We run sea trials with instruments that must wait under water at a dock and later do a short task in the air. For this we need a submersible quadcopter drone, which our own group will assemble, operate and repair.

1. Twelve craft a year. This is middle-priced research equipment: cost matters, but less than getting each craft back.
2. It waits in seawater at 60 m for up to four weeks. On release it reaches the surface and takes off from calm water with no diver or tether.
3. With its payload it hovers for at least 8 minutes. Full thrust stays at twice the loaded weight until the end of the flight.
4. It carries 0.3 kg of dry instruments in two modules of 45 × 22 × 60 mm. They need 14.8 V at 0.5 A, 5 V at 0.4 A and a serial line.
5. It fits a circle of 1 m with the blades turning, stands no more than 320 mm high, and weighs at most 4 kg without payload.
6. Our dock's latch closes on an eye 8 mm thick with an 8 mm hole. The hole lies on the craft's vertical centreline, 18 mm above the surface it stands on. With surge the dock pulls up to 100 N. The latch and its release are ours.
7. It survives a landing at 1 m/s on a hard deck, one corner first.
8. Afloat, it rights itself after being tipped to 90 degrees, with or without payload.
9. Between trials it gets a fresh-water rinse and nothing more.
10. It cannot start while people handle it, and they can see from outside that it is safe. It also stops by radio.
11. We can prove that it is tight before a dive, and charge it and read its data without opening the dry space.
12. Satellite positioning, compass and 900 MHz radio control work whenever it is in the air.

## Design

## What depth, flight and landing ask for

- Pressure: 60 m of water gives 0.6 MPa. Four weeks of it makes creep matter as much as strength.
- Weight: the pieces come to 3.39 kg and the leads to 0.14 kg. With payload that is 3.83 kg, or 37.6 N.
- Landing: I take 300 N on one leg, eight times the loaded weight. This stops the craft from 1 m/s in about 7 mm.
- Dock: 100 N on the eye. Its section beside the hole is 2 × 4 × 8 = 64 mm², so it bears 1.6 MPa.

## Coming up, and keeping the sea out

| Choice | Taken | Alternative | Why it loses |
|---|---|---|---|
| Way up | Buoyancy, rotors stopped | Neutral trim and powered ascent | A failed drive would leave the craft at depth |
| Motors | Flooded and coated, potted where the leads leave | Dry motors with shaft seals | Four turning seals at 0.6 MPa, each a leak path after weeks of standing |
| Hull wall | 4 mm with ribs, 6 mm round the arms | Plain 6 mm | With a crept modulus of 550 MPa and 160 mm unsupported, 0.92 E (t/R)^2.5 / (L/R) gives 0.46 MPa, below the load |
| Arms | Carbon-epoxy tube | Aluminium tube of the same size | About 300 MPa at the drain's edge would yield 6061-T6, and it corrodes |
| Propellers | 12 inch | 9 inch | Hover current rises to about 44 A, which leaves 7.7 minutes |

The craft displaces about 6 litres, so it lifts with roughly 25 N empty and 22 N loaded. Four leg pods serve as feet, floats and motor mounts. They hold the propellers an estimated 50 mm clear of the water when loaded.

## One pressure vessel

Hull and dome are sintered PA12. It doesn't corrode, it lets radio through, and at twelve a year the sockets, ribs and bosses need no tooling. The hull is 150 mm across. Four T-section ribs leave a 116 mm bore, which the 104 × 50 mm battery passes with its rounded corners. The membrane stress in the 4 mm wall, ribs ignored, is 0.6 × 73 / 4 = 11 MPa. I estimate collapse at 0.9 MPa after creep.

The 10 mm floor is dished inward, so pressure puts it in tension and it can't buckle. The dish also gives the port fittings and the eye room above the ground.

A sintered face is too rough for an O-ring, so the seal faces are machined. The main 3.53 mm cord sits in a 2.7 mm groove, a squeeze of 24%.

## A leg that lands first

From the pod's tip to the socket's mouth the lever is 293 − 94 = 199 mm, so the arm sees 60 N m. A 25 × 1 mm tube has a section modulus of 435 mm³, which gives 137 MPa. At the 5 mm drain the plain stress is 107 MPa, and about 300 MPa at the hole's edge, in a tube rated at 600 MPa.

The sockets are blind, so a flooded arm can't leak into the hull. Two 4 mm webs tie each socket to the top rib and the flange. The root pin lies level, near the tube's neutral axis.

## Each rotor's drive

- Hover takes 9.4 N a rotor, and full thrust is 22 N at 9,000 rpm.
- The propeller needs about 0.16 N m in hover and an estimated 0.37 N m at full thrust. The motor gives 0.25 N m rated and 0.4 N m peak.
- There is no reducer. At 700 rpm/V the motor makes 0.0136 N m per ampere, so its peak draws 29 A. The connector's contacts are rated at 30 A, which leaves little margin, so their heating has to be measured before release.
- Two ceramic 684 bearings run in seawater. A shim passes the thrust to the inner ring alone.
- Full thrust bends the arm with 22 × 0.199 = 4.4 N m, or 10 MPa. Landing governs the arm.
- Neighbouring blade circles are 414 − 305 = 109 mm apart.

## Pieces and how they are made

| Piece | Material | Process |
|---|---|---|
| Hull, key block | PA12 | sintered, seal faces milled |
| Dome | PA12 | sintered, seal face turned |
| Pods | PA12 | sintered hollow, filled with foam |
| Battery cradle, socket carriers, receiver stand | PA12 | sintered |
| Motor crosses, deck | phenolic laminate | routed |
| Propeller caps | aluminium 6061-T6 | turned, hard anodised |
| Arming key, vent plug | acetal | turned |
| Heat spreader | aluminium 6063-T6 | sawn from profile, drilled |
| Power board | FR4 | etched, assembled |

Sintering asks for openings that let the powder out, and for stock on the faces to be cut. Arms, motors, propellers, connectors, battery, sensors and controllers are bought. The arms come sawn and drilled.

## Power, heat and the safety key

Ideal hover power is 275 W. At 57% overall efficiency the 14.8 V pack gives 33 A. Using 85% of 6.6 Ah, that lasts 10 minutes. Full thrust draws about 116 A through plugs rated at 150 A and a 125 A fuse.

The speed controller loses up to 40 W. A finned spreader and a fan pass this heat to the hull wall. The vacuum left by the leak test thins the air by a fifth, so the controller's temperature at full thrust is still to be measured.

A screwed red key outside the hull carries a magnet, and a reed switch behind the wall closes the main switch's gate drive. The key needs no hole through the pressure wall, and its absence is visible. It is a safety for handling; the radio stop is for turning rotors.

## Leads, assembly and service

Each motor's three leads wind round the arm to a wet-mate plug, so a motor can be replaced without cutting leads. Arms and pods are bonded; a way to replace a broken one is still open and must be found. Inside, the battery leads stay below the deck and the compass stands 68 mm above it.

1. Machine the seal faces, seal the pores and fit the inserts.
2. Fit ports and connectors, then bond and pin arms and pods in a jig and screw on the motors.
3. Screw down the battery in its cradle.
4. Build the electronics tray on the bench, lower it between the sockets and fix it with four screws.
5. Connect the plugs, close the dome with twelve M4 screws and draw a vacuum through the vent.
6. Fit the vent plug, key block, band and propellers. The key goes in last.

Changing the payload means lifting out the tray. I accept this, because the heavy battery and payload then sit lowest.

## Check against the brief

1. **Volume and cost:** no piece that we make needs a mould. Not costed yet; this must be done before release.
2. **Depth, waiting, ascent:** to be tested. The vacuum of point 11 stays in the hull, which so bears 0.62 MPa. The estimated collapse margin after creep is 0.9 / 0.62 = 1.45. The wake controller uses 0.1 mA × 672 h = 67 mAh, about 1% of the pack; the battery's own protection board adds to that.
3. **Hover:** 10 minutes calculated, to be tested. **Thrust:** 88 / 37.6 = 2.3 on a good pack, but an estimated just under 2 on a nearly empty one. Missed at the end of the flight. The flight controller lands the craft after 8 minutes, with at most 6.6 − 0.07 − 33 × 8 / 60 = 2.1 Ah left after the wait, and the thrust has to be measured at that charge. A battery that sags less must be found within the mass limit.
4. **Payload:** met except for a lead. There are two shelves of 52 × 25 mm with 70 mm above them, and the payload header gives 14.8 V at 0.5 A, 5 V at 0.4 A and a serial line, behind its own 1.5 A fuse. Both modules share it, so they need a branched lead, which isn't in the model yet.
5. **Size and mass:** met, with 891 mm over the blades, 283 mm high and 3.53 kg. The first mass budget of 2.95 kg is exceeded by 20%. With the dummy modules of point 8 only 0.17 kg is left to the limit, which must be checked on the scales.
6. **Dock eye:** met. It is 8 mm thick, with an 8 mm hole on the centreline, 10 + 16 / 2 = 18 mm up. Even tripled at the hole's edge, 1.6 MPa gives 5, against about 40 for sintered PA12.
7. **Landing:** to be tested. The arm has a factor of two at its drain; the printed sockets and pod necks have less. Their factors, and whether the leg gives the 7 mm behind the 300 N, must be worked out first.
8. **Righting:** to be tested with payload, missed with bare shelves. Loaded, it should recover from 120 degrees. With bare shelves it does so only from about 50 and may rest on its side. So two dummy modules, which the model still lacks, must come with the craft, aluminium blocks of 45 × 22 × 56 mm and 150 g each, and take the instruments' place on the shelves whenever these are out. That puts the same 0.3 kg in the same place, so it should right itself as if loaded, and makes 3.83 kg. Upside down it is stable either way, and turning it back with reversed rotors is untried.
9. **Seawater:** to be tested. Polymer crosses and propellers keep the motors' aluminium away from carbon. The bells still touch bare stainless shafts, and how to seal that joint has to be worked out.
10. **Safe handling:** met with the key out. The key is red, since a white one in the white block would show only at close range. After it goes in, the wake controller keeps the main switch open until the craft has dived or the radio frees it. For recovery, a radio stop keeps that switch open until the key has been taken out. **Radio stop:** to be tested.
11. **Data:** met through the service socket, with the key out. The lead for reading puts 5 V on the charging pole, and by this the power board knows to feed the flight controller and the payload without the key. The main switch stays open, so the rotors stay dead and the propellers can stay on. **Tightness:** not shown yet. The load is light, and the pressure rise to allow in a set time has to be fixed. The vacuum test through the vent loads the hull's seals with 0.1 MPa at most, and leaves out the vent plug's own. So before each dive, with the plug in, a hand pump on the relief valve's mouth draws 0.05 MPa. The valve needs 0.03 to open, which leaves a vacuum of 0.02 MPa in the hull, and the flight controller's barometer watches it. Each new craft also goes once into a pressure tank at 0.6 MPa. **Charging:** missed as asked. The dome stays shut, but the vent plug must be out. To keep it in, the relief valve must be sized and tested for a failing battery's gas.
12. **Radio, positioning, compass:** to be tested. The compass needs correction for motor current.

The model below has no cure yet for the thrust at the end of the flight, and no relief valve sized for a failing battery's gas. Both hold up its release, as do the missing dummy modules and payload lead.

design.py (build123d, millimetres) builds the pieces and their assembly, and ends with product, the parts list, where each made piece names the folder of its shop programs. Its other words: bodies: what moves as one, the first standing still; joins: how the copies of a body hold; joints: a tree, each at 0 in the pose drawn; holds_by: the pair that keeps a setting, or hand, or load; cables: drawn only; order: each copy with the way it comes from, and how far; show: about six seconds of the product at work; comes_out: pulls right out; in_place: wound, tied or threaded where it sits; yearly: how many are made in a year; spec: the ratings, loads, sizes and flows of such a product; drives: what moves each axis; tools: tool points with their payload; balances: it walks, flies, swims or balances. Part 1 of 3:

FILE: design.py
"""Submersible quadcopter: a printed pressure hull, four tube arms, four leg pods and four flooded motors."""
import functools
import math

from build123d import *


# Layout
MOTOR_R = 293                                   # centre to each rotor's axis
AZIMUTHS = (-45, 45, 135, 225)                  # front right, rear right, rear left, front left
SPINS = (1, -1, 1, -1)                          # 1 is anticlockwise from above
ARM_Z = 162
LEAD_IN = 0.5
M3_CLEAR, M4_CLEAR = 3.4, 4.8
M3_INSERT_D, M3_INSERT_L, M3_INSERT_HOLE = 4, 6, 7
M4_INSERT_D = 5.6                               # the hole for a 6.3 mm knurl
PRINT_PLAY = 0.6                                # across a printed pocket

# Hull
HULL_R, HULL_Z0, SEAL_Z = 75, 10, 202
# 60 m of water presses with 0.6 MPa. The ribbed hull buckles at 3.8 MPa when dry, and at 0.9 MPa after weeks at depth
# (creep modulus 550 MPa, and 0.75 for a print's roundness)
HULL_WALL, RIBBED_WALL = 6, 4                   # round the arms, and below them
RIB_ZS, RIB_R, RIB_WEB, RIB_T, RIB_H = (73, 94, 115, 136), 58, 2, 3, 12   # T-section rings that the battery just passes
LIMBER_D, LIMBERS, GUSSET_T = 4, 8, 4           # a leak runs through the ribs to the probe, from each bay between the sockets' webs
BORE_R, RIBBED_R = HULL_R - HULL_WALL, HULL_R - RIBBED_WALL
FLANGE_R, FLANGE_T = 90, 8
BOLT_R, BOLTS, BOLT_START = 84.5, 12, 15
DISH_R, DISH_RISE, FLOOR_T = 64, 16, 10         # the dished floor hangs in tension from its rim
HAUNCH_Z, GUTTER_FILLET = 66, 8                 # the wall thickens toward the rim, which bears 12 MPa at 60 m
GUTTER_R, GUTTER_Z = 57, 25                     # the lowest ring of the bilge
EYE_D, EYE_HOLE, EYE_T = 16, 8, 8               # the dock's latch holds the craft down by this eye, against 25 N of lift
SOCKET_D, SOCKET_OUT = 35, 94
SOCKET_DEPTH, SOCKET_END = 38, 4                # blind, so an arm can't leak into the hull
WEB_TOP_R, WEB_TOP = 66.5, 197                  # the sockets' webs end under the dome's lip
DECK_BOSS_R, BOSS_D = 59, 9                     # each screw stands two diameters from the deck's edge and its notch
DECK_KEY_R, DECK_KEY_H = 65.5, 8                # only the deck's notched ear passes this rib
WELL_Y, WELL_D, STICK_D = 64, 11, 6             # a channel for the reed switch and a well for the leak probe
REED_L, REED_WELL_W, REED_WELL_TOP = 25, 20, 52
REED_OFFSET = 8                                 # above the key's axis, where the magnet gives over 5 mT along the reeds
PROBE_AZIMUTH, PROBE_WELL_Z0, PROBE_WELL_Z1 = 135, 32, 40

SEAL_ID, SEAL_CORD, GROOVE_W, GROOVE_H = 145.6, 3.53, 4.7, 2.7   # AS568-256 face seal
SMALL_CORD, SMALL_GROOVE_W, SMALL_GROOVE_H = 2, 2.6, 1.5
SEAL_STRETCH = 0.6                              # the small rings are stretched 3 to 5%, so they stay in their grooves, behind a land of 1.5

# Ports in the floor, all inside the dish
PORT_R, PORT_Z0, PORT_Z1 = 42, 19, 34
SENSOR_AZIMUTH, SERVICE_AZIMUTH, VENT_AZIMUTH, RELIEF_AZIMUTH = 210, 150, 30, -30
PORT_THREAD, PORT_PITCH, PORT_SEAL_ID, PORT_BOSS_D = 10, 1.5, 13, 28   # M10: vent plug and relief valve
LARGE_BOSS_D, LARGE_FLANGE_D = 33, 27           # M16: depth sensor and service socket
PORT_RECESS, PORT_HEAD_H, PORT_FLANGE_T = 4, 8, 2   # the hexagons stand clear of the dish for a spanner
RELIEF_AF, SENSOR_AF, SERVICE_HEAD_H = 16, 19, 5
CAP_THREAD, CAP_THREAD_L, SERVICE_CAP_D = 12, 7, 18   # the service socket is an M12 circular one
SERVICE_MOUTH = CAP_THREAD_L + 1
SERVICE_FLATS, FLATS_FROM = 13.5, 4             # the flats of an M12 panel socket's M16 shank key it in its hole, so its cap can't undo it
SERVICE_NUT_AF, SERVICE_NUT_H, WRENCH_D = 19, 4, 27   # its nut is turned from inside, in a well that takes the socket wrench

# Dome
DOME_R, DOME_CENTRE, DOME_FLANGE_T = 76, 5, 6
DOME_WALL = 6                                   # it buckles at 4.2 MPa when dry, and at 1.35 MPa after creep
LIP_H, LIP_T, LIP_PLAY = 4, 2.5, 0.6

# Wet-mate connectors
WET_X, WET_Y, WET_SPLAY, WET_BOSS_D = 23, 79, 27, 31
WET_AF, WET_HEX_H, WET_NOSE_L, WET_PLUG_L = 25, 8, 10, 44
WET_PAD_H, WET_PAD_T = 26, 4                    # a low pad joins each pair of bosses
WET_THREAD, WET_PITCH, WET_SEAL_ID = 16, 1.5, 19   # M16, also for the sensor and the service socket: their plugs pass hole and nut
WET_BOSS_L, WET_SHANK, FLOOR_SHANK = 18, 20, 16
WET_NUT_AF, WET_NUT_H = 22, 6                   # the nut lies in a hexagonal pocket, so the only spanner works outside
WET_PIN_D, WET_PIN_L, WET_PIN_R = 3, 9, 4.5
WET_NOSE_D, WET_COLLAR_D, WET_COLLAR_L, WET_NECK_D = 16, 14.4, 9, 13   # the locking sleeve screws on the nose and bears on the plug's collar
SLEEVE_ROWS = [(10.5, 0.5), (9.6, 10), (8.6, 22), (7.4, 30)]   # radius, height over the hexagon
TIE_W, TIE_T, TIE_HEAD = 3.6, 1, 4

# Arms and pods
ARM_D, ARM_L = 25, 142
ARM_WALL, GLUE_LINE = 1, 0.2
ARM_ROOT = SOCKET_OUT - SOCKET_DEPTH
NECK_X = ARM_ROOT + ARM_L - MOTOR_R
PIN_D, PIN_HOLE = 3, 3.1                        # cross pins clock the bonded joints; the root's lies level, where the arm is least stressed
PIN_SEAT = PIN_D + 2 * GLUE_LINE
ROOT_PIN_X, POD_PIN_X = 30, 124                 # from the arm's root
SPIGOT_L, NECK_ROWS = 35, 2                     # the neck is solid for a landing at 1 m/s, 300 N on each leg
DRAIN_D, AIR_HOLE_D = 5, 3                      # below and on top: the 25 mm of head between them beat the 15 that surface tension holds
DRAIN_X = ARM_L - SPIGOT_L - ARM_D              # a diameter clear of the spigot and its bead of glue
POD_H = 186
POD_WALL, POD_DECK, FILL_D = 1.5, 4, 10         # foam goes in at the top and vents through the spigot
POD_LEG_WALL, POD_TIP_H = 1, 6                  # the foam backs the leg's skin; the tip is solid, and the shoulder keeps the full wall
POD_ROWS = [(6.5, 6), (10.5, 32), (15, 65), (19.5, 98), (24, 132), (26, 155), (26.5, POD_H)]   # radius, height
SHOULDER_ROWS = [                               # x and z of the top, x and z of the underside, half width, how pointed below
    (NECK_X, ARM_Z + ARM_D / 2, NECK_X, ARM_Z - ARM_D / 2, ARM_D / 2, 0),
    (-82, 174.7, -82, 149.2, 12.7, 0),
    (-68, 176, -68, 147, 13.5, 0),
    (-54, 178.5, -54, 140.5, 15.5, 0.05),
    (-41, 181.5, -41, 128, 18.5, 0.1),
    (-29, 184, -29, 110, 21, 0.2),
    (-17, 185, -19, 88, 23.5, 0.3),
    (-4, 185, -10, 65, 24.5, 0.3)]
SHOULDER_BLEND = 12
TAPE_Z, TAPE_W, TAPE_T = 85, 14, 0.5

# Motor cross, motor and propeller
CROSS_T, CROSS_HUB_D, CROSS_R, CROSS_W, CROSS_FILLET, CROSS_BORE = 3, 33, 22, 9, 2, 8
FOOT_SHORT, FOOT_LONG = 19, 25                  # the usual 19 x 25 M3 motor foot
SINK_D = 6.8                                    # ISO 10642 M3 head
MOTOR_Z = POD_H + CROSS_T
BELL_D, BELL_Z0, BELL_Z1, BELL_TOP, BELL_TOP_D = 37, 6, 29, 32.5, 24
BASE_D, BASE_T, NOTCH_W, NOTCH_R = 36, 5, 12, 10
BELL_WALL, MAGNET_T, MAGNETS, TEETH = 1.3, 1.4, 14, 12
FLUX_RING_D, FLUX_RING_T = 36, 1.3              # steel behind the magnets, inside the aluminium bell
STATOR_D, STATOR_Z, STATOR_L, STATOR_BORE, TOOTH_W = 30, 9, 13, 12, 2.6
MAGNET_Z, MAGNET_L = STATOR_Z - 0.5, STATOR_L + 1
SHAFT_D, BEARING_OD, BEARING_W, RING_D, BEARING_ZS = 4, 9, 4, 5.6, (2, 21)   # size 684
JOURNAL_D = SHAFT_D - 0.01                      # g6 below the upper bearing: only that one grips the shaft, the lower one slides on
CLIP_D, CLIP_T, BEARING_GRIP = 3.2, 0.6, 0.006
SHIM_T = 0.3                                    # takes the thrust from the clip to the inner ring alone
CLIP_Z = BEARING_ZS[0] - SHIM_T - CLIP_T
LEAD_R, LEAD_Z, LEAD_D, LEAD_PITCH = 18, 2.8, 3, 3.1
HUB_D, HUB_T, CAP_T, CAP_EDGE, PROP_SCREW_X = 18, 5, 1.5, 0.5, 6   # 4 mm pilot and two M3 at 12 mm
PILOT_HOLE, CAP_HOLE = 4.1, 3.2
PROP_R, PROP_PITCH, ROOT_ANGLE = 152.5, 140, 20   # 12 x 5.5 inch
BLADE_ROWS = [(3, 14, 4.2, 0), (10, 14, 4.2, 0.05), (18, 16, 4.2, 0.5), (30, 22, 4, 1), (48, 28, 3.5, 1), (72, 28, 2.9, 1),
              (100, 24, 2.2, 1), (125, 18, 1.6, 1), (143, 12, 1.1, 1), (PROP_R, 5, 0.8, 1)]   # radius, chord, thickness, share of the twist
AIRFOIL = [(0.42, 0.3, 0.3), (0.2, 0.5, 0.85), (-0.15, 0.42, 0.9), (-0.5, 0.1, 0)]   # shares of chord, thickness and camber

# Band, key block and plugs
BAND_Z, BAND_W, BAND_T, BAND_Y = 62, 12, 0.7, 81
TAIL_L, TAIL_SLOTS, WORM_PITCH, WORM_SLOT = 18, 5, 3.2, (1.4, 7)   # the band's end laps over it past the lock
LOCK_X0, LOCK_X1, WORM_HEAD_L, WORM_Y, DRIVER_SLOT = -6, 11, 6, BAND_Y + 4.6, 1.2
BLOCK_W, BLOCK_Z0, BLOCK_Z1, BLOCK_Y = 26, 27, 74, 85
PEG_D, PEG_L, PEG_Z = 4, 2, 69                  # on the hull
KEY_Z, KEY_HEAD_D, KEY_HEAD_H = 39, 17, 4
KEY_L, KEY_MAGNET_D, KEY_MAGNET_L, MAGNET_SEAT_D = 13, 6, 6, 6.1   # the magnet closes the reed switch
KEY_LIP = 0.6                                   # hot-staked over the magnet
KEY_SEAL_ID, KEY_SEAL_SEAT = 10, 14.8           # the seat is milled like the hull's; the O-ring's friction locks the key
VENT_HEAD_D, VENT_HEAD_H, VENT_L = 20, 6, 15
BUSH_D, BUSH_L = 13, 10                         # bonded threads, pulled against a shoulder
SLOT_W, SLOT_H, PLUG_EDGE = 2, 1.5, 0.8         # coin slot
REED_Z = KEY_Z + REED_OFFSET - REED_L / 2

# Battery bay
BATTERY_L, BATTERY_W, BATTERY_H = 104, 50, 57
CRADLE_Z, CRADLE_T, CRADLE_H, CRADLE_WALL, CRADLE_X, CRADLE_Y = 38, 3, 20, 2, 18, 31
REST_Y, TONGUE_W = 12, 20                       # the floor's bosses reach in under the battery
SHELF_X, SHELF_Y, SHELF_CORNER = 26, 53, 9      # a payload shelf on each flank: 52 x 25, free for 70 upward
PAYLOAD_X, PAYLOAD_Y, PAYLOAD_PAD = 15, 43, 2   # two M3 inserts in each shelf
STRAP_W, STRAP_T = 25, 1.2
BATTERY_Z = CRADLE_Z + CRADLE_T

# Tray: it hangs from the deck and passes between the arm sockets
DECK_Z, DECK_T, DECK_X, DECK_Y, DECK_FILLET, DECK_WINDOW = 186, 3, 23, 30, 3, 20
DECK_EAR_R, DECK_EAR_W = 68, 14                 # the ears reach past the hull's rib
PILLAR_XY, PILLAR_AF, UPPER_PILLAR, LOWER_PILLAR, STUD_L = 24, 5.5, 20, 35, 6
BOARD_T, BOARD_X0, BOARD_X1, BOARD_Y, BOARD_CORNER, BOARD_HOLE = 1.6, -50, 33, 34, 14, 3.2
MAIN_DEPTH, MAIN_SHROUD, MAIN_CORNER = 11, 1.5, 2.5   # both main connectors
INLET_BODY, INLET_PITCH, INLET_L, INLET_PLUG_H = (14, 28), 15, 28, 14   # AS150U with 7 mm contacts, for the battery
INLET_PINS, INLET_PIN_HOLE = 24.6, 4.6          # its socket lies on the board, facing +x
OUTLET_BODY, OUTLET_PITCH, OUTLET_L, OUTLET_PLUG_H = (10.5, 21), 10.5, 16, 16   # two XT150 with 6 mm contacts, for the speed controller
OUTLET_Y, OUTLET_PIN_HOLE = -39, 6.2            # their sockets hang under the board
SPREADER_SIZE, SPREADER_T = 56, 2
FIN_YS, FIN_T, FIN_H = (2.6, 7.2, 11.8, 18.8), 1.2, 12   # the wide gaps hold the controller's nuts
FAN_SIZE, FAN_H, FAN_HOLES, FAN_HUB_D = 40, 10, 32, 20
ESC_W, ESC_L, ESC_H, ESC_POST_D, ESC_PHASE_X = 38, 46, 7, 6, 14
PAD_T, PAD_FITTED = 2, 1.6                      # the controller's posts stop on the spreader
PHASE_X, PHASE_Y, PHASE_BODY, PHASE_CORNER = 16.5, 38, (13, 6), 2.4   # MR30, with 14 mm for a finger on each side
PHASE_RISE, PHASE_H, PHASE_SEAT, PHASE_PLUG_H, PHASE_DEPTH = 13, 10, 7, 7, 5
CARRIER_WALL, DECK_TONGUE_W = 1.5, 16
PLUG_GRIP = 0.04                                # plugs hold by friction
PH_PITCH, PH_W, PH_H, PH_PLUG_H = 2, 4.5, 6, 3  # JST PH headers
REED_JACK, DEPTH_JACK, LEAK_JACK = (-45, -13), (-45, 0), (-45, 13)
SERVICE_JACK, PAYLOAD_JACK, LINK_JACK, FAN_JACK = (-35, 7), (-35, -8), (-26, 0), (12, 28)
FC_SIZE, FC_HOLES, FC_T, DAMPER_D, DAMPER_H = 38, 30.5, 1.6, 7, 8   # the usual 30.5 mm M3 square
STAND_Y, STAND_H, LEG_W, LEG_T, STAND_T = 26, 68, 12, 5, 3
GPS_D, GPS_H, RADIO_Z, RADIO_SIZE = 44, 12, 26, (13, 5, 24)
DRYER_D, DRYER_L, DRYER_Z, DRYER_Y = 14, 18, 44, 14   # desiccant
CLASP_T, CLASP_H, CLASP_BARB = 1.4, 10, 0.5
BOARD_Z = DECK_Z - UPPER_PILLAR - BOARD_T
SPREADER_Z = BOARD_Z - LOWER_PILLAR - SPREADER_T
ESC_Z = SPREADER_Z - PAD_FITTED - ESC_H
FAN_Z = SPREADER_Z + SPREADER_T + FIN_H
DECK_TOP = DECK_Z + DECK_T
PHASE_TOP = DECK_TOP + PHASE_RISE
FC_Z = DECK_TOP + DAMPER_H

UP = (Align.CENTER, Align.CENTER, Align.MIN)
DOWN = (Align.CENTER, Align.CENTER, Align.MAX)
CORNERS = [(1, -1), (1, 1), (-1, 1), (-1, -1)]  # in the order of the rotors


def polar(r, angle, z=0):
    return Vector(r * math.cos(math.radians(angle)), r * math.sin(math.radians(angle)), z)


def wet_plane(sx, sy):
    """A connector's seat on the hull; its z points out of the hull, its x up."""
    way = polar(1, 90 - WET_SPLAY)
    return Plane((sx * WET_X, sy * WET_Y, ARM_Z), x_dir=(0, 0, 1), z_dir=(sx * way.X, sy * way.Y, 0))


def socket_plane(azimuth):
    return Plane(polar(SOCKET_OUT, azimuth, ARM_Z), x_dir=(0, 0, 1), z_dir=polar(1, azimuth))


def port_plane(azimuth):
    """A port's seat under the floor; its z points out of the hull."""
    return Plane(polar(PORT_R, azimuth, PORT_Z0), x_dir=polar(1, azimuth + 90), z_dir=(0, 0, -1))


def corners_at(sketch, *points):
    return [sketch.vertices().sort_by_distance((*p, 0))[0] for p in points]


def ring(inner_d, outer_d):
    with BuildSketch() as face:
        Circle(outer_d / 2)
        Circle(inner_d / 2, mode=Mode.SUBTRACT)
    return face.sketch


def turned(*points):
    """A body of revolution about z from its corners (radius, z)."""
    with BuildPart() as body:
        with BuildSketch(Plane.XZ):
            Polygon(*points, align=None)
        revolve(axis=Axis.Z)
    return body.part


def bore(d, depth, lead=LEAD_IN):
    """A blind hole down from z = 0, with a lead-in."""
    return turned((0, 0), (0, -depth), (d / 2, -depth), (d / 2, -lead), (d / 2 + lead, 0))


def annulus(inner_d, outer_d, depth):
    """A ring of rectangular section, down from z = 0."""
    return turned((inner_d / 2, 0), (inner_d / 2, -depth), (outer_d / 2, -depth), (outer_d / 2, 0))


def hexagon(flats, height):
    with BuildPart() as prism:
        with BuildSketch():
            RegularPolygon(flats / 2, 6, major_radius=False)
        extrude(amount=height)
    return prism.part


# ---------------------------------------------------------------- pressure vessel

def small_groove(seal_id):
    """Inside and outside diameter of the groove for a small O-ring."""
    return seal_id + SEAL_STRETCH, seal_id + SEAL_STRETCH + 2 * SMALL_GROOVE_W


def port_cutter(thread, seal_id, depth, pocket, flats=None):
    """A port's hole, its O-ring's groove, and the pocket for its nut or insert at the inner end."""
    with BuildPart() as cutter:
        Cylinder((thread + PRINT_PLAY) / 2, depth, align=DOWN)
        if flats:
            with Locations((0, 0, -FLATS_FROM - PRINT_PLAY)), PolarLocations(flats / 2, 2):
                Box(thread, thread, depth, align=(Align.MIN, Align.CENTER, Align.MAX), mode=Mode.SUBTRACT)
        add(annulus(*small_groove(seal_id), SMALL_GROOVE_H))
        with Locations(Pos(0, 0, -depth) * Rot(180, 0, 0)):
            add(pocket)
    return cutter.part


def make_hull():
    sphere = (DISH_R ** 2 + DISH_RISE ** 2) / (2 * DISH_RISE)
    crown = HULL_Z0 + DISH_RISE
    gutter = (DISH_R, crown - sphere + math.sqrt((sphere + FLOOR_T) ** 2 - DISH_R ** 2))
    under = SEAL_Z - FLANGE_T
    socket_l, port_l = SOCKET_DEPTH + SOCKET_END, PORT_Z1 - PORT_Z0
    nut_pocket = hexagon(WET_NUT_AF + PRINT_PLAY, -WET_NUT_H)
    with BuildPart() as socket:
        Cylinder(SOCKET_D / 2, socket_l, align=DOWN)
        fillet(socket.edges().sort_by(Axis.Z)[0], SOCKET_END)
        fillet(socket.edges().sort_by(Axis.Z)[-1], 1.5)
    with BuildPart() as pad:
        Box(2 * WET_X, HULL_WALL, WET_PAD_H, align=(Align.CENTER, Align.MAX, Align.CENTER))
        fillet(pad.edges().filter_by(Axis.X).group_by(Axis.Y)[-1], 1.5)
    with BuildPart() as web:
        with BuildSketch(Plane.XZ):
            Polygon((RIB_R, RIB_ZS[-1]), (RIBBED_R, RIB_ZS[-1]), (RIBBED_R, WEB_TOP), (WEB_TOP_R, WEB_TOP),
                    (ARM_ROOT, ARM_Z + SOCKET_D / 2), (ARM_ROOT, RIB_ZS[-1] + RIB_H / 2), align=None)
        extrude(amount=GUSSET_T / 2, both=True)
    with BuildPart() as hull:
        with BuildSketch(Plane.XZ) as wall:
            with BuildLine():
                RadiusArc((0, crown), (DISH_R, HULL_Z0), sphere)
                Polyline((DISH_R, HULL_Z0), (HULL_R, HULL_Z0), (HULL_R, under), (FLANGE_R, under), (FLANGE_R, SEAL_Z), (BORE_R, SEAL_Z),
                         (BORE_R, RIB_ZS[-1] - RIB_WEB), (RIBBED_R, RIB_ZS[-1] - RIB_H / 2), (RIBBED_R, HAUNCH_Z), gutter)
                RadiusArc(gutter, (0, crown + FLOOR_T), -(sphere + FLOOR_T))
                Line((0, crown + FLOOR_T), (0, crown))
            make_face()
            fillet(corners_at(wall, (HULL_R, HULL_Z0), (HULL_R, under)), 3)
            fillet(corners_at(wall, gutter), GUTTER_FILLET)
            fillet(corners_at(wall, (FLANGE_R, under)), 1.5)
            chamfer(corners_at(wall, (BORE_R, SEAL_Z), (FLANGE_R, SEAL_Z)), LEAD_IN)
            with Locations(*[(RIB_R, z) for z in RIB_ZS]):
                Rectangle(HULL_R - RIB_R - 1, RIB_WEB, align=(Align.MIN, Align.CENTER))
                RectangleRounded(RIB_T, RIB_H, 1, align=(Align.MIN, Align.CENTER))
            roots = [(r, z + s * RIB_WEB / 2) for z in RIB_ZS for s in (-1, 1) for r in (RIB_R + RIB_T, RIBBED_R if z < RIB_ZS[-1] else BORE_R)]
            fillet(corners_at(wall, *roots), 0.8)
        revolve(axis=Axis.Z)
        with Locations((0, 0, RIB_ZS[0] - RIB_WEB)), PolarLocations((RIB_R + RIB_T + BORE_R) / 2, LIMBERS, AZIMUTHS[0]):
            Cylinder(LIMBER_D / 2, RIB_ZS[-1] - RIB_ZS[0] + 2 * RIB_WEB, align=UP, mode=Mode.SUBTRACT)

        # Arm sockets, connector bosses and their pads, blended into the wall
        with Locations(*[socket_plane(a) for a in AZIMUTHS]):
            add(socket.part)
        with Locations(*[wet_plane(*c) for c in CORNERS]):
            Cylinder(WET_BOSS_D / 2, WET_BOSS_L, align=DOWN)
        with PolarLocations(0, 2), Locations((0, HULL_R + WET_PAD_T, ARM_Z)):
            add(pad.part)
        on_wall = lambda e: all(abs(math.hypot((e @ t).X, (e @ t).Y) - HULL_R) < 0.01 and abs((e @ t).Z - ARM_Z) < SOCKET_D for t in (0, 0.3, 0.7))
        fillet([e for e in hull.edges() if e.geom_type != GeomType.LINE and on_wall(e)], 2)
        with Locations(*[wet_plane(*c) for c in CORNERS]):
            add(port_cutter(WET_THREAD, WET_SEAL_ID, WET_BOSS_L, nut_pocket), mode=Mode.SUBTRACT)

        # Two webs on each socket, beside the deck's ear, take a landing's moment off the wall, to the top rib and the flange
        with PolarLocations(0, 4, AZIMUTHS[0]), GridLocations(0, DECK_EAR_W + 2 * PRINT_PLAY + GUSSET_T, 1, 2):
            add(web.part)

        # Deck bosses on the sockets, and the rib that lets the deck in one way only
        with Locations((0, 0, DECK_Z)), PolarLocations(DECK_BOSS_R, 4, AZIMUTHS[0]):
            Cylinder(BOSS_D / 2, DECK_Z - ARM_Z, align=DOWN)
            Box(BORE_R - DECK_BOSS_R + 1, GUSSET_T, DECK_Z - ARM_Z, align=(Align.MIN, Align.CENTER, Align.MAX))
            Cylinder(M3_INSERT_D / 2, M3_INSERT_HOLE, align=DOWN, mode=Mode.SUBTRACT)
        with BuildSketch(Plane.XY.offset(DECK_Z)):
            with PolarLocations((DECK_KEY_R + HULL_R - 1) / 2, 1, AZIMUTHS[0]):
                SlotOverall(HULL_R - 1 - DECK_KEY_R, GUSSET_T)
        extrude(amount=DECK_KEY_H)
        with Locations(*[socket_plane(a) for a in AZIMUTHS]):
            add(bore(ARM_D + 2 * GLUE_LINE, SOCKET_DEPTH), mode=Mode.SUBTRACT)
        with Locations((0, 0, ARM_Z)), PolarLocations(ARM_ROOT + ROOT_PIN_X, 4, AZIMUTHS[0]):
            Cylinder(PIN_SEAT / 2, SOCKET_D + 1, rotation=(90, 0, 0), mode=Mode.SUBTRACT)

        # Flange: the O-ring's groove, and the inserts' holes with room for their melt
        with Locations((0, 0, SEAL_Z)):
            add(annulus(SEAL_ID, SEAL_ID + 2 * GROOVE_W, GROOVE_H), mode=Mode.SUBTRACT)
            with PolarLocations(BOLT_R, BOLTS, BOLT_START):
                add(bore(M4_INSERT_D, FLANGE_T), mode=Mode.SUBTRACT)

        # Floor: cradle bosses, ports, and the hold-down eye
        with BuildSketch(Plane.XY.offset(CRADLE_Z)):
            with GridLocations(2 * CRADLE_X, CRADLE_Y + REST_Y, 2, 2):
                SlotCenterToCenter(CRADLE_Y - REST_Y, BOSS_D, rotation=90)
        extrude(amount=crown - CRADLE_Z + 1)
        with Locations((0, 0, CRADLE_Z)), GridLocations(2 * CRADLE_X, 2 * CRADLE_Y, 2, 2):
            Cylinder(M3_INSERT_D / 2, M3_INSERT_HOLE, align=DOWN, mode=Mode.SUBTRACT)
        for azimuths, thread, seal_id, boss_d, pocket, flats in (
                ((SENSOR_AZIMUTH,), WET_THREAD, WET_SEAL_ID, LARGE_BOSS_D, nut_pocket, None),
                ((SERVICE_AZIMUTH,), WET_THREAD, WET_SEAL_ID, LARGE_BOSS_D, bore(WRENCH_D, SERVICE_NUT_H), SERVICE_FLATS + PRINT_PLAY),
                ((VENT_AZIMUTH, RELIEF_AZIMUTH), PORT_THREAD, PORT_SEAL_ID, PORT_BOSS_D, bore(BUSH_D + 2 * GLUE_LINE, BUSH_L), None)):
            with Locations(*[port_plane(a) for a in azimuths]):
                Cylinder(boss_d / 2, port_l, align=DOWN)
                Cylinder((boss_d - PORT_RECESS) / 2, PORT_Z0, align=UP, mode=Mode.SUBTRACT)
                add(port_cutter(thread, seal_id, port_l, pocket, flats), mode=Mode.SUBTRACT)
        with BuildSketch(Plane.YZ):
            Polygon((-EYE_D, crown + 1), (-EYE_D / 2, HULL_Z0 + EYE_D / 2), (EYE_D / 2, HULL_Z0 + EYE_D / 2), (EYE_D, crown + 1), align=None)
            with Locations((0, HULL_Z0 + EYE_D / 2)):
                Circle(EYE_D / 2)
                Circle(EYE_HOLE / 2, mode=Mode.SUBTRACT)
        extrude(amount=EYE_T / 2, both=True)

        # On the wall: the reed switch's channel behind the key, open to the middle, and the leak probe's well over the gutter
        with Locations((0, -WELL_Y, REED_WELL_TOP)):
            with Locations((0, STICK_D / 2)):
                Box(REED_WELL_W, WELL_D, REED_WELL_TOP - GUTTER_Z + 2, align=(Align.CENTER, Align.MAX, Align.MAX))
            Cylinder(STICK_D / 2 + GLUE_LINE, REED_WELL_TOP - REED_Z, align=DOWN, mode=Mode.SUBTRACT)
            Box(STICK_D + 2 * GLUE_LINE, STICK_D, REED_WELL_TOP - REED_Z, align=(Align.CENTER, Align.MIN, Align.MAX), mode=Mode.SUBTRACT)
        with Locations((0, 0, PROBE_WELL_Z1)), PolarLocations(GUTTER_R, 1, PROBE_AZIMUTH):
            Cylinder(WELL_D / 2, PROBE_WELL_Z1 - PROBE_WELL_Z0, align=DOWN)
            Box(RIBBED_R - GUTTER_R, GUSSET_T, PROBE_WELL_Z1 - PROBE_WELL_Z0, align=(Align.MIN, Align.CENTER, Align.MAX))
            add(bore(STICK_D + 2 * GLUE_LINE, PROBE_WELL_Z1 - PROBE_WELL_Z0), mode=Mode.SUBTRACT)

        # The key block's peg, and a blind seat for its insert
        with Locations(Plane.XZ.offset(HULL_R)):
            with Locations((0, PEG_Z)):
                Cylinder(PEG_D / 2, 2 * PEG_L)
            with Locations((0, KEY_Z)):
                Cylinder((BUSH_D + PRINT_PLAY) / 2, KEY_L + PRINT_PLAY - (BLOCK_Y - HULL_R), align=DOWN, mode=Mode.SUBTRACT)
    return hull.part


def make_dome():
    """Its flange's face lies on z = 0; the lip centres it in the hull."""
    inner, lip = DOME_R - DOME_WALL, BORE_R - LIP_PLAY
    foot = lambda r: (math.sqrt(r ** 2 - (DOME_FLANGE_T - DOME_CENTRE) ** 2), DOME_FLANGE_T)
    with BuildPart() as dome:
        with BuildSketch(Plane.XZ) as wall:
            with BuildLine():
                RadiusArc((0, DOME_CENTRE + DOME_R), foot(DOME_R), DOME_R)
                Polyline(foot(DOME_R), (FLANGE_R, DOME_FLANGE_T), (FLANGE_R, 0), (lip, 0), (lip, -LIP_H), (lip - LIP_T, -LIP_H),
                         (lip - LIP_T, 1), foot(inner))
                RadiusArc(foot(inner), (0, DOME_CENTRE + inner), -inner)
                Line((0, DOME_CENTRE + inner), (0, DOME_CENTRE + DOME_R))
            make_face()
            fillet(corners_at(wall, foot(DOME_R)), 3)
            fillet(corners_at(wall, (FLANGE_R, DOME_FLANGE_T)), 1.5)
            chamfer(corners_at(wall, (lip, -LIP_H), (FLANGE_R, 0)), LEAD_IN)
        revolve(axis=Axis.Z)
        with PolarLocations(BOLT_R, BOLTS, BOLT_START):
            Cylinder(M4_CLEAR / 2, DOME_FLANGE_T, align=UP, mode=Mode.SUBTRACT)
    return dome.part


def relief_of(thread, pitch):
    """Diameter and width of the relief behind a plug's thread."""
    return thread - 1.5 * pitch, 2 * pitch


def screw_plug(head_d, head_h, thread, pitch, length):
    """A coin-slotted plug: its head bears on z = 0, its thread points down."""
    relief_d, relief_w = relief_of(thread, pitch)
    with BuildPart() as plug:
        Cylinder(head_d / 2, head_h, align=UP)
        Cylinder(thread / 2, length, align=DOWN)
        chamfer([plug.edges().sort_by(Axis.Z)[k] for k in (0, -1)], PLUG_EDGE)
        extrude(ring(relief_d, head_d), -relief_w, mode=Mode.SUBTRACT)
        with Locations((0, 0, head_h)):
            Box(2 * head_d, SLOT_W, SLOT_H, align=DOWN, mode=Mode.SUBTRACT)
    return plug.part


def make_vent_plug():
    return screw_plug(VENT_HEAD_D, VENT_HEAD_H, PORT_THREAD, PORT_PITCH, VENT_L)


def make_arming_key():
    with BuildPart() as key:
        add(screw_plug(KEY_HEAD_D, KEY_HEAD_H, PORT_THREAD, PORT_PITCH, KEY_L))
        with Locations((0, 0, -KEY_L)):
            Cylinder(MAGNET_SEAT_D / 2 - KEY_LIP, KEY_LIP, align=UP, mode=Mode.SUBTRACT)
        with Locations((0, 0, KEY_LIP - KEY_L)):
            Cylinder(MAGNET_SEAT_D / 2, KEY_MAGNET_L, align=UP, mode=Mode.SUBTRACT)
    return key.part


def make_key_block():
    """A saddle on the hull's wall; the band runs in its channel."""
    with BuildPart() as block:
        with BuildSketch(Plane.XZ.offset(BLOCK_Y)):
            with Locations((0, (BLOCK_Z0 + BLOCK_Z1) / 2)):
                RectangleRounded(BLOCK_W, BLOCK_Z1 - BLOCK_Z0, 4)
        extrude(amount=BORE_R - BLOCK_Y)
        fillet(block.faces().sort_by(Axis.Y)[0].edges(), 1.5)
        Cylinder(HULL_R, BLOCK_Z1 + 1, align=UP, mode=Mode.SUBTRACT)
        with Locations((0, -BAND_Y, BAND_Z)):
            Box(2 * BLOCK_W, BLOCK_W, BAND_W + 2.6, align=(Align.CENTER, Align.MAX, Align.CENTER), mode=Mode.SUBTRACT)
        with Locations(Plane.XZ.offset(HULL_R)), Locations((0, PEG_Z)):
            Cylinder((PEG_D + PRINT_PLAY) / 2, 2 * PEG_L + PRINT_PLAY, mode=Mode.SUBTRACT)
        with Locations(Plane.XZ.offset(BLOCK_Y)), Locations((0, KEY_Z)):
            Cylinder((PORT_THREAD + PRINT_PLAY) / 2, BLOCK_Y - BORE_R, align=DOWN, mode=Mode.SUBTRACT)
            Cylinder(KEY_SEAL_SEAT / 2, SMALL_GROOVE_H, align=DOWN, mode=Mode.SUBTRACT)
            with Locations((0, 0, BUSH_L - KEY_L)):
                Cylinder(BUSH_D / 2 + GLUE_LINE, BLOCK_Y - BORE_R, align=DOWN, mode=Mode.SUBTRACT)
    return block.part


def make_band():
    """Worm-drive clamp: the strip leaves the hull on a tangent to each side of the key block."""
    corner = Vector(BLOCK_W / 2, -BAND_Y)
    touch = polar(HULL_R, math.degrees(math.atan2(corner.Y, corner.X) + math.acos(HULL_R / corner.length)))
    with BuildSketch() as loop:
        with BuildLine():
            Polyline((-touch.X, touch.Y), (-corner.X, corner.Y), corner, touch)
            ThreePointArc(touch, (0, HULL_R), (-touch.X, touch.Y))
        make_face()
    with BuildPart() as band:
        with BuildSketch():
            offset(loop.sketch, BAND_T)
            add(loop.sketch, mode=Mode.SUBTRACT)
        extrude(amount=BAND_W / 2, both=True)
        with BuildSketch():
            offset(loop.sketch, 2 * BAND_T)
            add(loop.sketch, mode=Mode.SUBTRACT)
            with Locations((0, -HULL_R + BLOCK_W / 2)):
                Rectangle(BLOCK_W / 2 + TAIL_L, BLOCK_W, align=(Align.MAX, Align.MAX), mode=Mode.INTERSECT)
        extrude(amount=BAND_W / 2, both=True)
        run = (Vector(-touch.X, touch.Y) - Vector(-corner.X, corner.Y)).normalized()
        with BuildSketch(Plane(Vector(-corner.X, corner.Y) + run * TAIL_L / 2, x_dir=run, z_dir=Vector(0, 0, 1).cross(run))):
            with GridLocations(WORM_PITCH, 0, TAIL_SLOTS, 1):
                Rectangle(*WORM_SLOT)
        extrude(amount=3 * BAND_T, mode=Mode.SUBTRACT)
        with BuildSketch(Plane.YZ.offset(LOCK_X0)):
            with Locations((-BAND_Y - 1.7, 0)):
                Rectangle(2.8, BAND_W + 2)
            with Locations((-WORM_Y, 0)):
                Circle(4)
        extrude(amount=LOCK_X1 - LOCK_X0)
        with BuildSketch(Plane.YZ.offset(LOCK_X1)):
            with Locations((-WORM_Y, 0)):
                RegularPolygon(3.5, 6, major_radius=False, rotation=90)
        extrude(amount=WORM_HEAD_L)
        with Locations((LOCK_X1 + WORM_HEAD_L, -WORM_Y, 0)):
            Box(2 * SLOT_H, DRIVER_SLOT, BAND_W, mode=Mode.SUBTRACT)
    return band.part


def make_wet_socket():
    with BuildPart() as socket:
        add(hexagon(WET_AF, WET_HEX_H))
        add(turned((0, 0), (WET_AF, 0), (WET_AF / 2 - 0.5, WET_HEX_H), (0, WET_HEX_H)), mode=Mode.INTERSECT)
        Cylinder(WET_NOSE_D / 2, WET_HEX_H + WET_NOSE_L, align=UP)
        Cylinder(WET_THREAD / 2, WET_SHANK, align=DOWN)
        chamfer([socket.edges().sort_by(Axis.Z)[k] for k in (0, -1)], LEAD_IN)
        with Locations((0, 0, WET_HEX_H + WET_NOSE_L)), PolarLocations(WET_PIN_R, 3, 0, 300):
            Cylinder(WET_PIN_D / 2, WET_PIN_L + 1, align=DOWN, mode=Mode.SUBTRACT)
    return socket.part


def make_wet_plug():
    """Moulded on the three motor leads; the uneven pins key it."""
    collar, neck = WET_COLLAR_D / 2, WET_NECK_D / 2
    with BuildPart() as plug:
        add(turned((0, 0), (collar, 0), (collar, WET_COLLAR_L), (neck, WET_COLLAR_L), (neck, 28), (5.8, 29), (5, WET_PLUG_L), (0, WET_PLUG_L)))
        with PolarLocations(WET_PIN_R, 3, 0, 300):
            Cylinder((WET_PIN_D + PLUG_GRIP) / 2, WET_PIN_L, align=DOWN)
    return plug.part


def make_locking_sleeve():
    """z = 0 is the top of the connector's hexagon."""
    shoulder, neck, collar = WET_NOSE_L + WET_COLLAR_L, WET_NECK_D / 2 + 0.1, WET_COLLAR_D / 2 + 0.1
    return turned(*SLEEVE_ROWS, (neck, SLEEVE_ROWS[-1][1]), (neck, shoulder), (collar, shoulder), (collar, WET_NOSE_L + 1),
                  (WET_NOSE_D / 2, WET_NOSE_L + 1), (WET_NOSE_D / 2, SLEEVE_ROWS[0][1]))


def make_lead_tie():
    """Round three leads that lie side by side along x."""
    with BuildPart() as tie:
        with BuildSketch():
            SlotCenterToCenter(2 * LEAD_PITCH, LEAD_D + 2 * TIE_T)
            with Locations((0, LEAD_D / 2)):
                Rectangle(TIE_HEAD, TIE_HEAD - TIE_T, align=(Align.CENTER, Align.MIN))
            SlotCenterToCenter(2 * LEAD_PITCH, LEAD_D, mode=Mode.SUBTRACT)
        extrude(amount=TIE_W / 2, both=True)
    return tie.part


def floor_fitting(thread, shank, flange_d, flats, head_h, mouth_d, mouth_l):
    """Its flange bears on z = 0; the hexagon has the mouth."""
    with BuildPart() as fitting:
        add(hexagon(flats, head_h))
        Cylinder(flange_d / 2, PORT_FLANGE_T, align=UP)
        Cylinder(thread / 2, shank, align=DOWN)
        chamfer(fitting.edges().sort_by(Axis.Z)[0], LEAD_IN)
        with Locations((0, 0, head_h)):
            Hole(mouth_d / 2, mouth_l)
    return fitting.part


def make_depth_sensor():
    """The diaphragm lies at the bottom of the mouth."""
    return floor_fitting(WET_THREAD, FLOOR_SHANK, LARGE_FLANGE_D, SENSOR_AF, PORT_HEAD_H, 11, 3)


def make_service_socket():
    """Its shank has two flats, which begin behind the mouth."""
    with BuildPart() as socket:
        add(floor_fitting(WET_THREAD, FLOOR_SHANK, LARGE_FLANGE_D, SENSOR_AF, SERVICE_HEAD_H, CAP_THREAD, SERVICE_MOUTH))
        with Locations((0, 0, -FLATS_FROM)), PolarLocations(SERVICE_FLATS / 2, 2):
            Box(WET_THREAD, WET_THREAD, FLOOR_SHANK, align=(Align.MIN, Align.CENTER, Align.MAX), mode=Mode.SUBTRACT)
    return socket.part


def make_service_cap():
    return screw_plug(SERVICE_CAP_D, PORT_HEAD_H - SERVICE_HEAD_H, CAP_THREAD, 1, CAP_THREAD_L)


def make_relief_valve():
    """The poppet and its spring aren't drawn"""
    return floor_fitting(PORT_THREAD, VENT_L, VENT_HEAD_D, RELIEF_AF, PORT_HEAD_H, 6, 6)


# ---------------------------------------------------------------- arms and pods

def make_arm():
    """Along x from its root."""
    with BuildPart() as arm:
        with BuildSketch(Plane.YZ):
            add(ring(ARM_D - 2 * ARM_WALL, ARM_D))
        extrude(amount=ARM_L)
        with Locations(Pos(POD_PIN_X, 0, 0), Pos(ROOT_PIN_X, 0, 0) * Rot(90, 0, 0)):
            Cylinder(PIN_HOLE / 2, 2 * ARM_D, mode=Mode.SUBTRACT)
        with Locations((DRAIN_X, 0)):
            Cylinder(DRAIN_D / 2, ARM_D, align=DOWN, mode=Mode.SUBTRACT)
            Cylinder(AIR_HOLE_D / 2, ARM_D, align=UP, mode=Mode.SUBTRACT)
    return arm.part


def shoulder_point(row, angle, wall=0):
    """A point of the shoulder's egg-shaped section, so many degrees round from the top."""
    top, low = Vector(row[0], 0, row[1] - wall), Vector(row[2], 0, row[3])
    low += Vector(wall * min(1, 4 * row[5]), 0, wall)
    middle = low + (top - low) * ((ARM_Z - low.Z) / (top.Z - low.Z))
    c, s = math.cos(math.radians(angle)), math.sin(math.radians(angle))
    return middle + ((top if c > 0 else low) - middle) * abs(c) + Vector(0, (row[4] - wall) * s * (1 - row[5] * min(c, 0) ** 2), 0)


def shoulder_section(row, wall):
    return Face(Wire([Edge.make_spline([shoulder_point(row, 22.5 * k, wall) for k in range(16)], periodic=True, parameters=list(range(17)))]))


@functools.cache
def pod_body(wall=0.0, shoulder_wall=None, top=POD_H, first_row=0):
    """The leg and its shoulder, so much inside the skin; x points away from the hull."""
    with BuildPart() as body:
        with BuildSketch(Plane.XZ):
            with BuildLine():
                flank = Spline([(r - wall, min(z, top)) for r, z in POD_ROWS])
                ThreePointArc(flank @ 0, (0.65 * (flank @ 0).X, 1.55 + 0.75 * wall), (0, wall))
                Polyline((0, wall), (0, top), flank @ 1)
            make_face()
        revolve(axis=Axis.Z)
        loft([shoulder_section(row, shoulder_wall or wall) for row in SHOULDER_ROWS[first_row:]])
        if wall <= 0:
            fillet(body.edges().sort_by(SortBy.LENGTH)[-1], SHOULDER_BLEND + wall)
    return body.part


def pod_room(play=0.0):
    with BuildPart() as room:
        add(pod_body(POD_LEG_WALL + play, POD_WALL + play, POD_H - POD_DECK, NECK_ROWS))
        Cylinder(ARM_D / 2, POD_TIP_H + play, align=UP, mode=Mode.SUBTRACT)
        with Locations(Plane.YZ.offset(NECK_X - SPIGOT_L)), Locations((0, ARM_Z)):
            Cylinder(FILL_D / 2 - play, 2 * SPIGOT_L, align=UP)
        with Locations((0, 0, POD_H)):
            Cylinder(FILL_D / 2 - play, 2 * POD_DECK, align=DOWN)
            with PolarLocations(CROSS_R, 4, 45):
                Cylinder(BOSS_D / 2 + play, M3_INSERT_HOLE + POD_WALL + play, align=DOWN, mode=Mode.SUBTRACT)
        with Locations((ARM_ROOT + POD_PIN_X - MOTOR_R, 0, ARM_Z)):
            Cylinder(PIN_SEAT / 2 + 1 + play, ARM_D, mode=Mode.SUBTRACT)
    return room.part


def make_pod():
    with BuildPart() as pod:
        add(pod_body())
        with Locations(Plane.YZ.offset(NECK_X - SPIGOT_L)), Locations((0, ARM_Z)):
            Cylinder(ARM_D / 2 - ARM_WALL - GLUE_LINE, SPIGOT_L, align=UP)
        chamfer(pod.edges().sort_by(Axis.X)[0], 2 * LEAD_IN)
        add(pod_room(), mode=Mode.SUBTRACT)
        with Locations((0, 0, POD_H)), PolarLocations(CROSS_R, 4, 45):
            Cylinder(M3_INSERT_D / 2, M3_INSERT_HOLE, align=DOWN, mode=Mode.SUBTRACT)
        with Locations((ARM_ROOT + POD_PIN_X - MOTOR_R, 0, ARM_Z)):
            Cylinder(PIN_SEAT / 2, ARM_D, mode=Mode.SUBTRACT)
    return pod.part


POD_MOUTHS = [Pos(0, 0, POD_H), Pos(NECK_X - SPIGOT_L, 0, ARM_Z) * Rot(0, -90, 0)]


def make_pod_foam():
    """Cut back in both mouths, to make room for the potting."""
    with BuildPart() as foam:
        add(pod_room(0.15))
        with Locations(*POD_MOUTHS):
            Cylinder(FILL_D / 2, POD_DECK, align=DOWN, mode=Mode.SUBTRACT)
    return foam.part


def make_potting():
    with BuildPart() as potting:
        Cylinder(FILL_D / 2 - 0.05, POD_DECK, align=DOWN)
    return potting.part


def make_tape():
    with BuildPart() as tape:
        with Locations((0, 0, TAPE_Z)):
            Box(ARM_L, ARM_L, TAPE_W, align=UP)
        add(pod_body(-TAPE_T), mode=Mode.INTERSECT)
        add(pod_body(-0.04), mode=Mode.SUBTRACT)
    return tape.part


# ---------------------------------------------------------------- drives

FOOT_HOLES = [polar(d / 2, 45 + 90 * k) for k, d in enumerate((FOOT_SHORT, FOOT_LONG) * 2)]
CROSS_HOLES = [polar(CROSS_R, 45 + 90 * k) for k in range(4)]


def cross_outline():
    with BuildSketch() as outline:
        Circle(CROSS_HUB_D / 2)
        for angle in (45, -45):
            SlotCenterToCenter(2 * CROSS_R, CROSS_W, rotation=angle)
        fillet([v for v in outline.vertices() if abs(Vector(v).length - CROSS_HUB_D / 2) < 0.01 and abs(v.Y) > 1], CROSS_FILLET)
        Circle(CROSS_BORE / 2, mode=Mode.SUBTRACT)
    return outline.sketch


def make_motor_cross():
    with BuildPart() as cross:
        extrude(cross_outline(), CROSS_T)
        with Locations(*CROSS_HOLES):
            Hole(M3_CLEAR / 2)
        with Locations(*[Plane(p, z_dir=(0, 0, -1)) for p in FOOT_HOLES]):
            CounterSinkHole(M3_CLEAR / 2, SINK_D / 2, counter_sink_angle=90)
    return cross.part


def make_motor_base():
    low, high = BEARING_ZS
    seat, waist = (BEARING_OD - BEARING_GRIP) / 2, BEARING_OD / 2 - 0.6
    with BuildPart() as base:
        add(turned((seat, 0), (BASE_D / 2 - 1.5, 0), (BASE_D / 2, 1.5), (BASE_D / 2, BASE_T), (7, BASE_T), (7, STATOR_Z), (STATOR_BORE / 2, STATOR_Z),
                   (STATOR_BORE / 2, high + BEARING_W), (seat, high + BEARING_W), (seat, high), (waist, high), (waist, low + BEARING_W), (seat, low + BEARING_W)))
        with BuildSketch():
            with PolarLocations(NOTCH_R + NOTCH_W / 2, 4):
                RectangleRounded(NOTCH_W, NOTCH_W, 3)
        extrude(amount=BASE_T, mode=Mode.SUBTRACT)
        Box(BASE_D / 2, 8, low, align=(Align.MIN, Align.CENTER, Align.MIN), mode=Mode.SUBTRACT)   # the clip slides in here
        with Locations(*FOOT_HOLES):
            Hole(1.5)
    return base.part


def make_motor_stator():
    """A stack of insulated 0.35 mm laminations, drawn as one"""
    with BuildPart() as stator:
        with BuildSketch(Plane.XY.offset(STATOR_Z)):
            add(ring(STATOR_D - 2.4, STATOR_D))
            with PolarLocations(STATOR_D / 2, TEETH, 180 / TEETH):
                Rectangle(4, 1.6, mode=Mode.SUBTRACT)
            with PolarLocations(10.6, TEETH):
                Rectangle(7.4, TOOTH_W)
            add(ring(STATOR_BORE, STATOR_BORE + 4))
        extrude(amount=STATOR_L)
    return stator.part

def make_motor_winding():
    """Twelve coils, the ring of their joints, and the potted tail from which the leads leave."""
    with BuildPart() as coil:
        with BuildSketch(Plane.YZ.offset(9.4)):
            with Locations((0, STATOR_Z + STATOR_L / 2)):
                RectangleRounded(TOOTH_W + 2.2, STATOR_L + 4, 2)
                Rectangle(TOOTH_W, STATOR_L, mode=Mode.SUBTRACT)
        extrude(amount=4)
    with BuildPart() as winding:
        with PolarLocations(0, TEETH):
            add(coil.part)
        with BuildSketch(Plane.XY.offset(BASE_T + 1)):
            add(ring(20, 26))
        extrude(amount=1.5)
        with Locations((-LEAD_R, 0, 0.8)):
            Box(7.3, 10, BASE_T - 0.8, align=(Align.MIN, Align.CENTER, Align.MIN))
        with Locations((-11.6, 0, BASE_T - 1)):
            Box(2, 6, 2.5, align=UP)
    return winding.part


def make_motor_bell():
    inner, rest, seat, shoulder = BELL_D / 2 - BELL_WALL, BEARING_ZS[1] + BEARING_W, FLUX_RING_D / 2, MAGNET_Z + MAGNET_L
    with BuildPart() as bell:
        add(turned((seat, BELL_Z0), (BELL_D / 2, BELL_Z0), (BELL_D / 2, BELL_Z1), (BELL_TOP_D / 2, BELL_TOP), (SHAFT_D / 2, BELL_TOP), (SHAFT_D / 2, rest),
                   (RING_D / 2, rest), (RING_D / 2, rest + 1), (9, rest + 1), (BELL_TOP_D / 2, BELL_TOP - 2), (inner, BELL_Z1 - 1.5), (inner, shoulder), (seat, shoulder)))
        with PolarLocations(14.6, 6, 30):       # water drains through these
            Hole(1.8)
        with GridLocations(2 * PROP_SCREW_X, 0, 2, 1):
            Hole(1.5)
    return bell.part


def make_motor_flux_ring():
    """It carries the flux from magnet to magnet; it is bonded against the bell's shoulder, and coated with the magnets."""
    with BuildPart() as flux_ring:
        with BuildSketch(Plane.XY.offset(MAGNET_Z)):
            add(ring(FLUX_RING_D - 2 * FLUX_RING_T, FLUX_RING_D))
        extrude(amount=MAGNET_L)
    return flux_ring.part


def make_motor_magnets():
    """Fourteen magnets in their epoxy bed."""
    outer = FLUX_RING_D - 2 * FLUX_RING_T
    with BuildPart() as magnets:
        with BuildSketch(Plane.XY.offset(MAGNET_Z)):
            add(ring(outer - 2 * MAGNET_T, outer))
            with PolarLocations(outer / 2 - MAGNET_T, MAGNETS):
                Rectangle(2.4, 1.4, mode=Mode.SUBTRACT)
        extrude(amount=MAGNET_L)
    return magnets.part


def make_motor_shaft():
    with BuildPart() as shaft:
        Cylinder(SHAFT_D / 2, BELL_TOP + HUB_T + CAP_T - 0.3, align=UP)
        chamfer(shaft.edges().filter_by(GeomType.CIRCLE), 0.3)
        extrude(ring(JOURNAL_D, 2 * SHAFT_D), BEARING_ZS[1] - 1, mode=Mode.SUBTRACT)
        with BuildSketch(Plane.XY.offset(CLIP_Z + CLIP_T)):
            add(ring(CLIP_D, 2 * SHAFT_D))
        extrude(amount=-CLIP_T - 0.05, mode=Mode.SUBTRACT)
    return shaft.part


def blade_section(r, chord, thick, share):
    """A cambered section, twisted to the pitch; the leading edge lies toward +y."""
    angle = share * min(ROOT_ANGLE, math.degrees(math.atan(PROP_PITCH / (2 * math.pi * r))))
    camber = 0.03 * share * chord
    back, face = ([(along * chord, side * deep * thick + arch * camber) for along, deep, arch in AIRFOIL] for side in (1, -1))
    with BuildSketch(Plane((r, 0, HUB_T / 2), x_dir=Vector(0, 1, 0).rotate(Axis.X, angle), z_dir=(1, 0, 0))) as airfoil:
        with BuildLine():
            skin = Spline(*face[::-1], (chord / 2, 0), *back)
            Line(skin @ 1, skin @ 0)
        make_face()
    return airfoil.sketch


@functools.cache
def make_propeller_ccw():
    with BuildPart() as blade:
        loft([blade_section(*row) for row in BLADE_ROWS])
    with BuildPart() as propeller:
        Cylinder(HUB_D / 2, HUB_T, align=UP, rotation=(0, 0, 90))
        with PolarLocations(0, 2):
            add(blade.part)
        Hole(PILOT_HOLE / 2)
        with GridLocations(2 * PROP_SCREW_X, 0, 2, 1):
            Hole(CAP_HOLE / 2)
    return propeller.part


def make_propeller_cw():
    with BuildPart() as propeller:
        add(make_propeller_ccw())
        mirror(about=Plane.XZ, mode=Mode.REPLACE)
    return propeller.part


def make_propeller_cap():
    with BuildPart() as cap:
        Cylinder(HUB_D / 2 + CAP_EDGE, CAP_T, align=UP)
        chamfer(cap.edges().sort_by(Axis.Z)[-1], CAP_EDGE)
        Hole(PILOT_HOLE / 2)
        with GridLocations(2 * PROP_SCREW_X, 0, 2, 1):
            Hole(CAP_HOLE / 2)
    return cap.part


# ---------------------------------------------------------------- battery bay

def make_cradle():
    """Its corners are open, to pass the hull's ribs; the strap is captive in two slots, and each flank is a payload shelf."""
    length, width = BATTERY_L + 1, BATTERY_W + 1
    with BuildPart() as cradle:
        with BuildSketch():
            Rectangle(2 * SHELF_X, width + 2 * CRADLE_WALL)
            Rectangle(length + 2 * CRADLE_WALL, TONGUE_W)
        extrude(amount=CRADLE_H)
        with Locations((0, 0, CRADLE_T)):
            Box(length, width, CRADLE_H, align=UP, mode=Mode.SUBTRACT)
            Box(STRAP_W + 2, 2 * SHELF_Y, CRADLE_H, align=UP, mode=Mode.SUBTRACT)
        rim = cradle.edges().group_by(Axis.Z)[-1]
        chamfer([e for e in rim if abs(abs(e.center().X) - length / 2) < 0.01 or abs(abs(e.center().Y) - width / 2) < 0.01], 2 * LEAD_IN)
        with BuildSketch():
            RectangleRounded(2 * SHELF_X, 2 * SHELF_Y, SHELF_CORNER)
        extrude(amount=CRADLE_T)
        with BuildSketch():
            with GridLocations(0, BATTERY_W + STRAP_T, 1, 2):
                Rectangle(STRAP_W + 2, STRAP_T + 1)
            RectangleRounded(STRAP_W, 2 * REST_Y, 5)
        extrude(amount=CRADLE_T, mode=Mode.SUBTRACT)
        with Locations((0, 0, CRADLE_T + PAYLOAD_PAD)), GridLocations(2 * PAYLOAD_X, 2 * PAYLOAD_Y, 2, 2):
            Cylinder(BOSS_D / 2, M3_INSERT_HOLE, align=DOWN)
            Hole(M3_INSERT_D / 2)
        with GridLocations(2 * CRADLE_X, 2 * CRADLE_Y, 2, 2):
            Hole(M3_CLEAR / 2)
    return cradle.part


def make_battery():
    with BuildPart() as battery:
        Box(BATTERY_L, BATTERY_W, BATTERY_H, align=UP)
        fillet(battery.edges(), 3)
    return battery.part


def make_strap():
    """Round the battery and the cradle's floor; z = 0 is the cradle's underside."""
    high = BATTERY_H + CRADLE_T
    with BuildPart() as strap:
        with BuildSketch(Plane.YZ) as loop:
            with Locations((0, high / 2)):
                Rectangle(BATTERY_W, high)
            fillet(loop.vertices().group_by(Axis.Y)[-1], 3)
            inner = loop.sketch_local
            offset(amount=STRAP_T)
            add(inner, mode=Mode.SUBTRACT)
        extrude(amount=STRAP_W / 2, both=True)
    return strap.part


def rod(d, length, edge=0.3):
    with BuildPart() as piece:
        Cylinder(d / 2, length, align=UP)
        chamfer(piece.edges().filter_by(GeomType.CIRCLE), edge)
    return piece.part


def make_leak_probe():
    """Its collar rests on z = 0; two pins reach down into the gutter."""
    body = PROBE_WELL_Z1 - PROBE_WELL_Z0 + 2
    with BuildPart() as probe:
        Cylinder(STICK_D / 2 + 1.5, 3, align=UP)
        Cylinder(STICK_D / 2, body, align=DOWN)
        with GridLocations(3, 0, 2, 1):
            Cylinder(0.6, PROBE_WELL_Z1 - GUTTER_Z - 1, align=DOWN)
    return probe.part


# ---------------------------------------------------------------- tray

PILLARS = [(sx * PILLAR_XY, sy * PILLAR_XY) for sx, sy in CORNERS]
DAMPERS = [(sx * FC_HOLES / 2, sy * FC_HOLES / 2) for sx, sy in CORNERS]   # the speed controller has the same square
DECK_EARS = [tuple(polar(DECK_BOSS_R, a))[:2] for a in AZIMUTHS]
STAND_FEET = [(0, s * PHASE_Y) for s in (-1, 1)]
FAN_SCREWS = [(s * FAN_HOLES / math.sqrt(2), 0) for s in (-1, 1)]
PHASE_JACKS = [(sx * PHASE_X, sy * PHASE_Y) for sx, sy in CORNERS]
DECK_HOLES = DECK_EARS + PILLARS + DAMPERS + STAND_FEET
SPREADER_HOLES = PILLARS + DAMPERS + FAN_SCREWS


def deck_outline():
    with BuildSketch() as outline:
        Rectangle(2 * DECK_X, 2 * DECK_Y)
        Rectangle(DECK_TONGUE_W, 2 * PHASE_Y + BOSS_D + 1)
        for angle in (45, -45):
            SlotOverall(2 * DECK_EAR_R, DECK_EAR_W, rotation=angle)
        fillet([v for v in outline.vertices() if Vector(v).length < DECK_BOSS_R], DECK_FILLET)
        with PolarLocations(DECK_KEY_R - LEAD_IN + DECK_EAR_W / 2, 1, AZIMUTHS[0]):
            SlotOverall(DECK_EAR_W, GUSSET_T + 2 * LEAD_IN, mode=Mode.SUBTRACT)
        RectangleRounded(DECK_WINDOW, DECK_WINDOW, DECK_FILLET, mode=Mode.SUBTRACT)
    return outline.sketch


def make_deck():
    with BuildPart() as deck:
        extrude(deck_outline(), DECK_T)
        with Locations(*DECK_HOLES):
            Hole(M3_CLEAR / 2)
    return deck.part


def spreader_section():
    """The corners (y, z) of a stock heat-sink profile; its small radii aren't drawn"""
    half, top = SPREADER_SIZE / 2, SPREADER_T + FIN_H
    fins = [(y + side * FIN_T / 2, z) for y in sorted(s * y for y in FIN_YS for s in (-1, 1))
            for side, z in ((-1, SPREADER_T), (-1, top), (1, top), (1, SPREADER_T))]
    return [(half, SPREADER_T), *reversed(fins), (-half, SPREADER_T), (-half, 0), (half, 0)]


def make_spreader():
    with BuildPart() as spreader:
        with BuildSketch(Plane.YZ):
            Polygon(*spreader_section(), align=None)
        extrude(amount=SPREADER_SIZE / 2, both=True)
        with Locations(*SPREADER_HOLES):
            Hole(M3_CLEAR / 2)
    return spreader.part


def make_fan():
    """Frame and rotor as one"""
    with BuildPart() as fan:
        with BuildSketch():
            RectangleRounded(FAN_SIZE, FAN_SIZE, 4)
            Circle(FAN_SIZE / 2 - 1, mode=Mode.SUBTRACT)
            with GridLocations(FAN_HOLES, FAN_HOLES, 2, 2):
                Circle(M3_CLEAR / 2, mode=Mode.SUBTRACT)
        extrude(amount=FAN_H)
        Cylinder(FAN_HUB_D / 2, FAN_H - 1, align=UP)
        with PolarLocations(0, 2, 0, 180):
            Box(FAN_SIZE - 1, 2, 1.5, align=UP)
        with Locations((0, 0, FAN_H / 2)), PolarLocations((FAN_HUB_D + FAN_SIZE) / 4 - 1.5, 7):
            Box((FAN_SIZE - FAN_HUB_D) / 2 - 1, 8, 0.8, rotation=(35, 0, 0))
    return fan.part
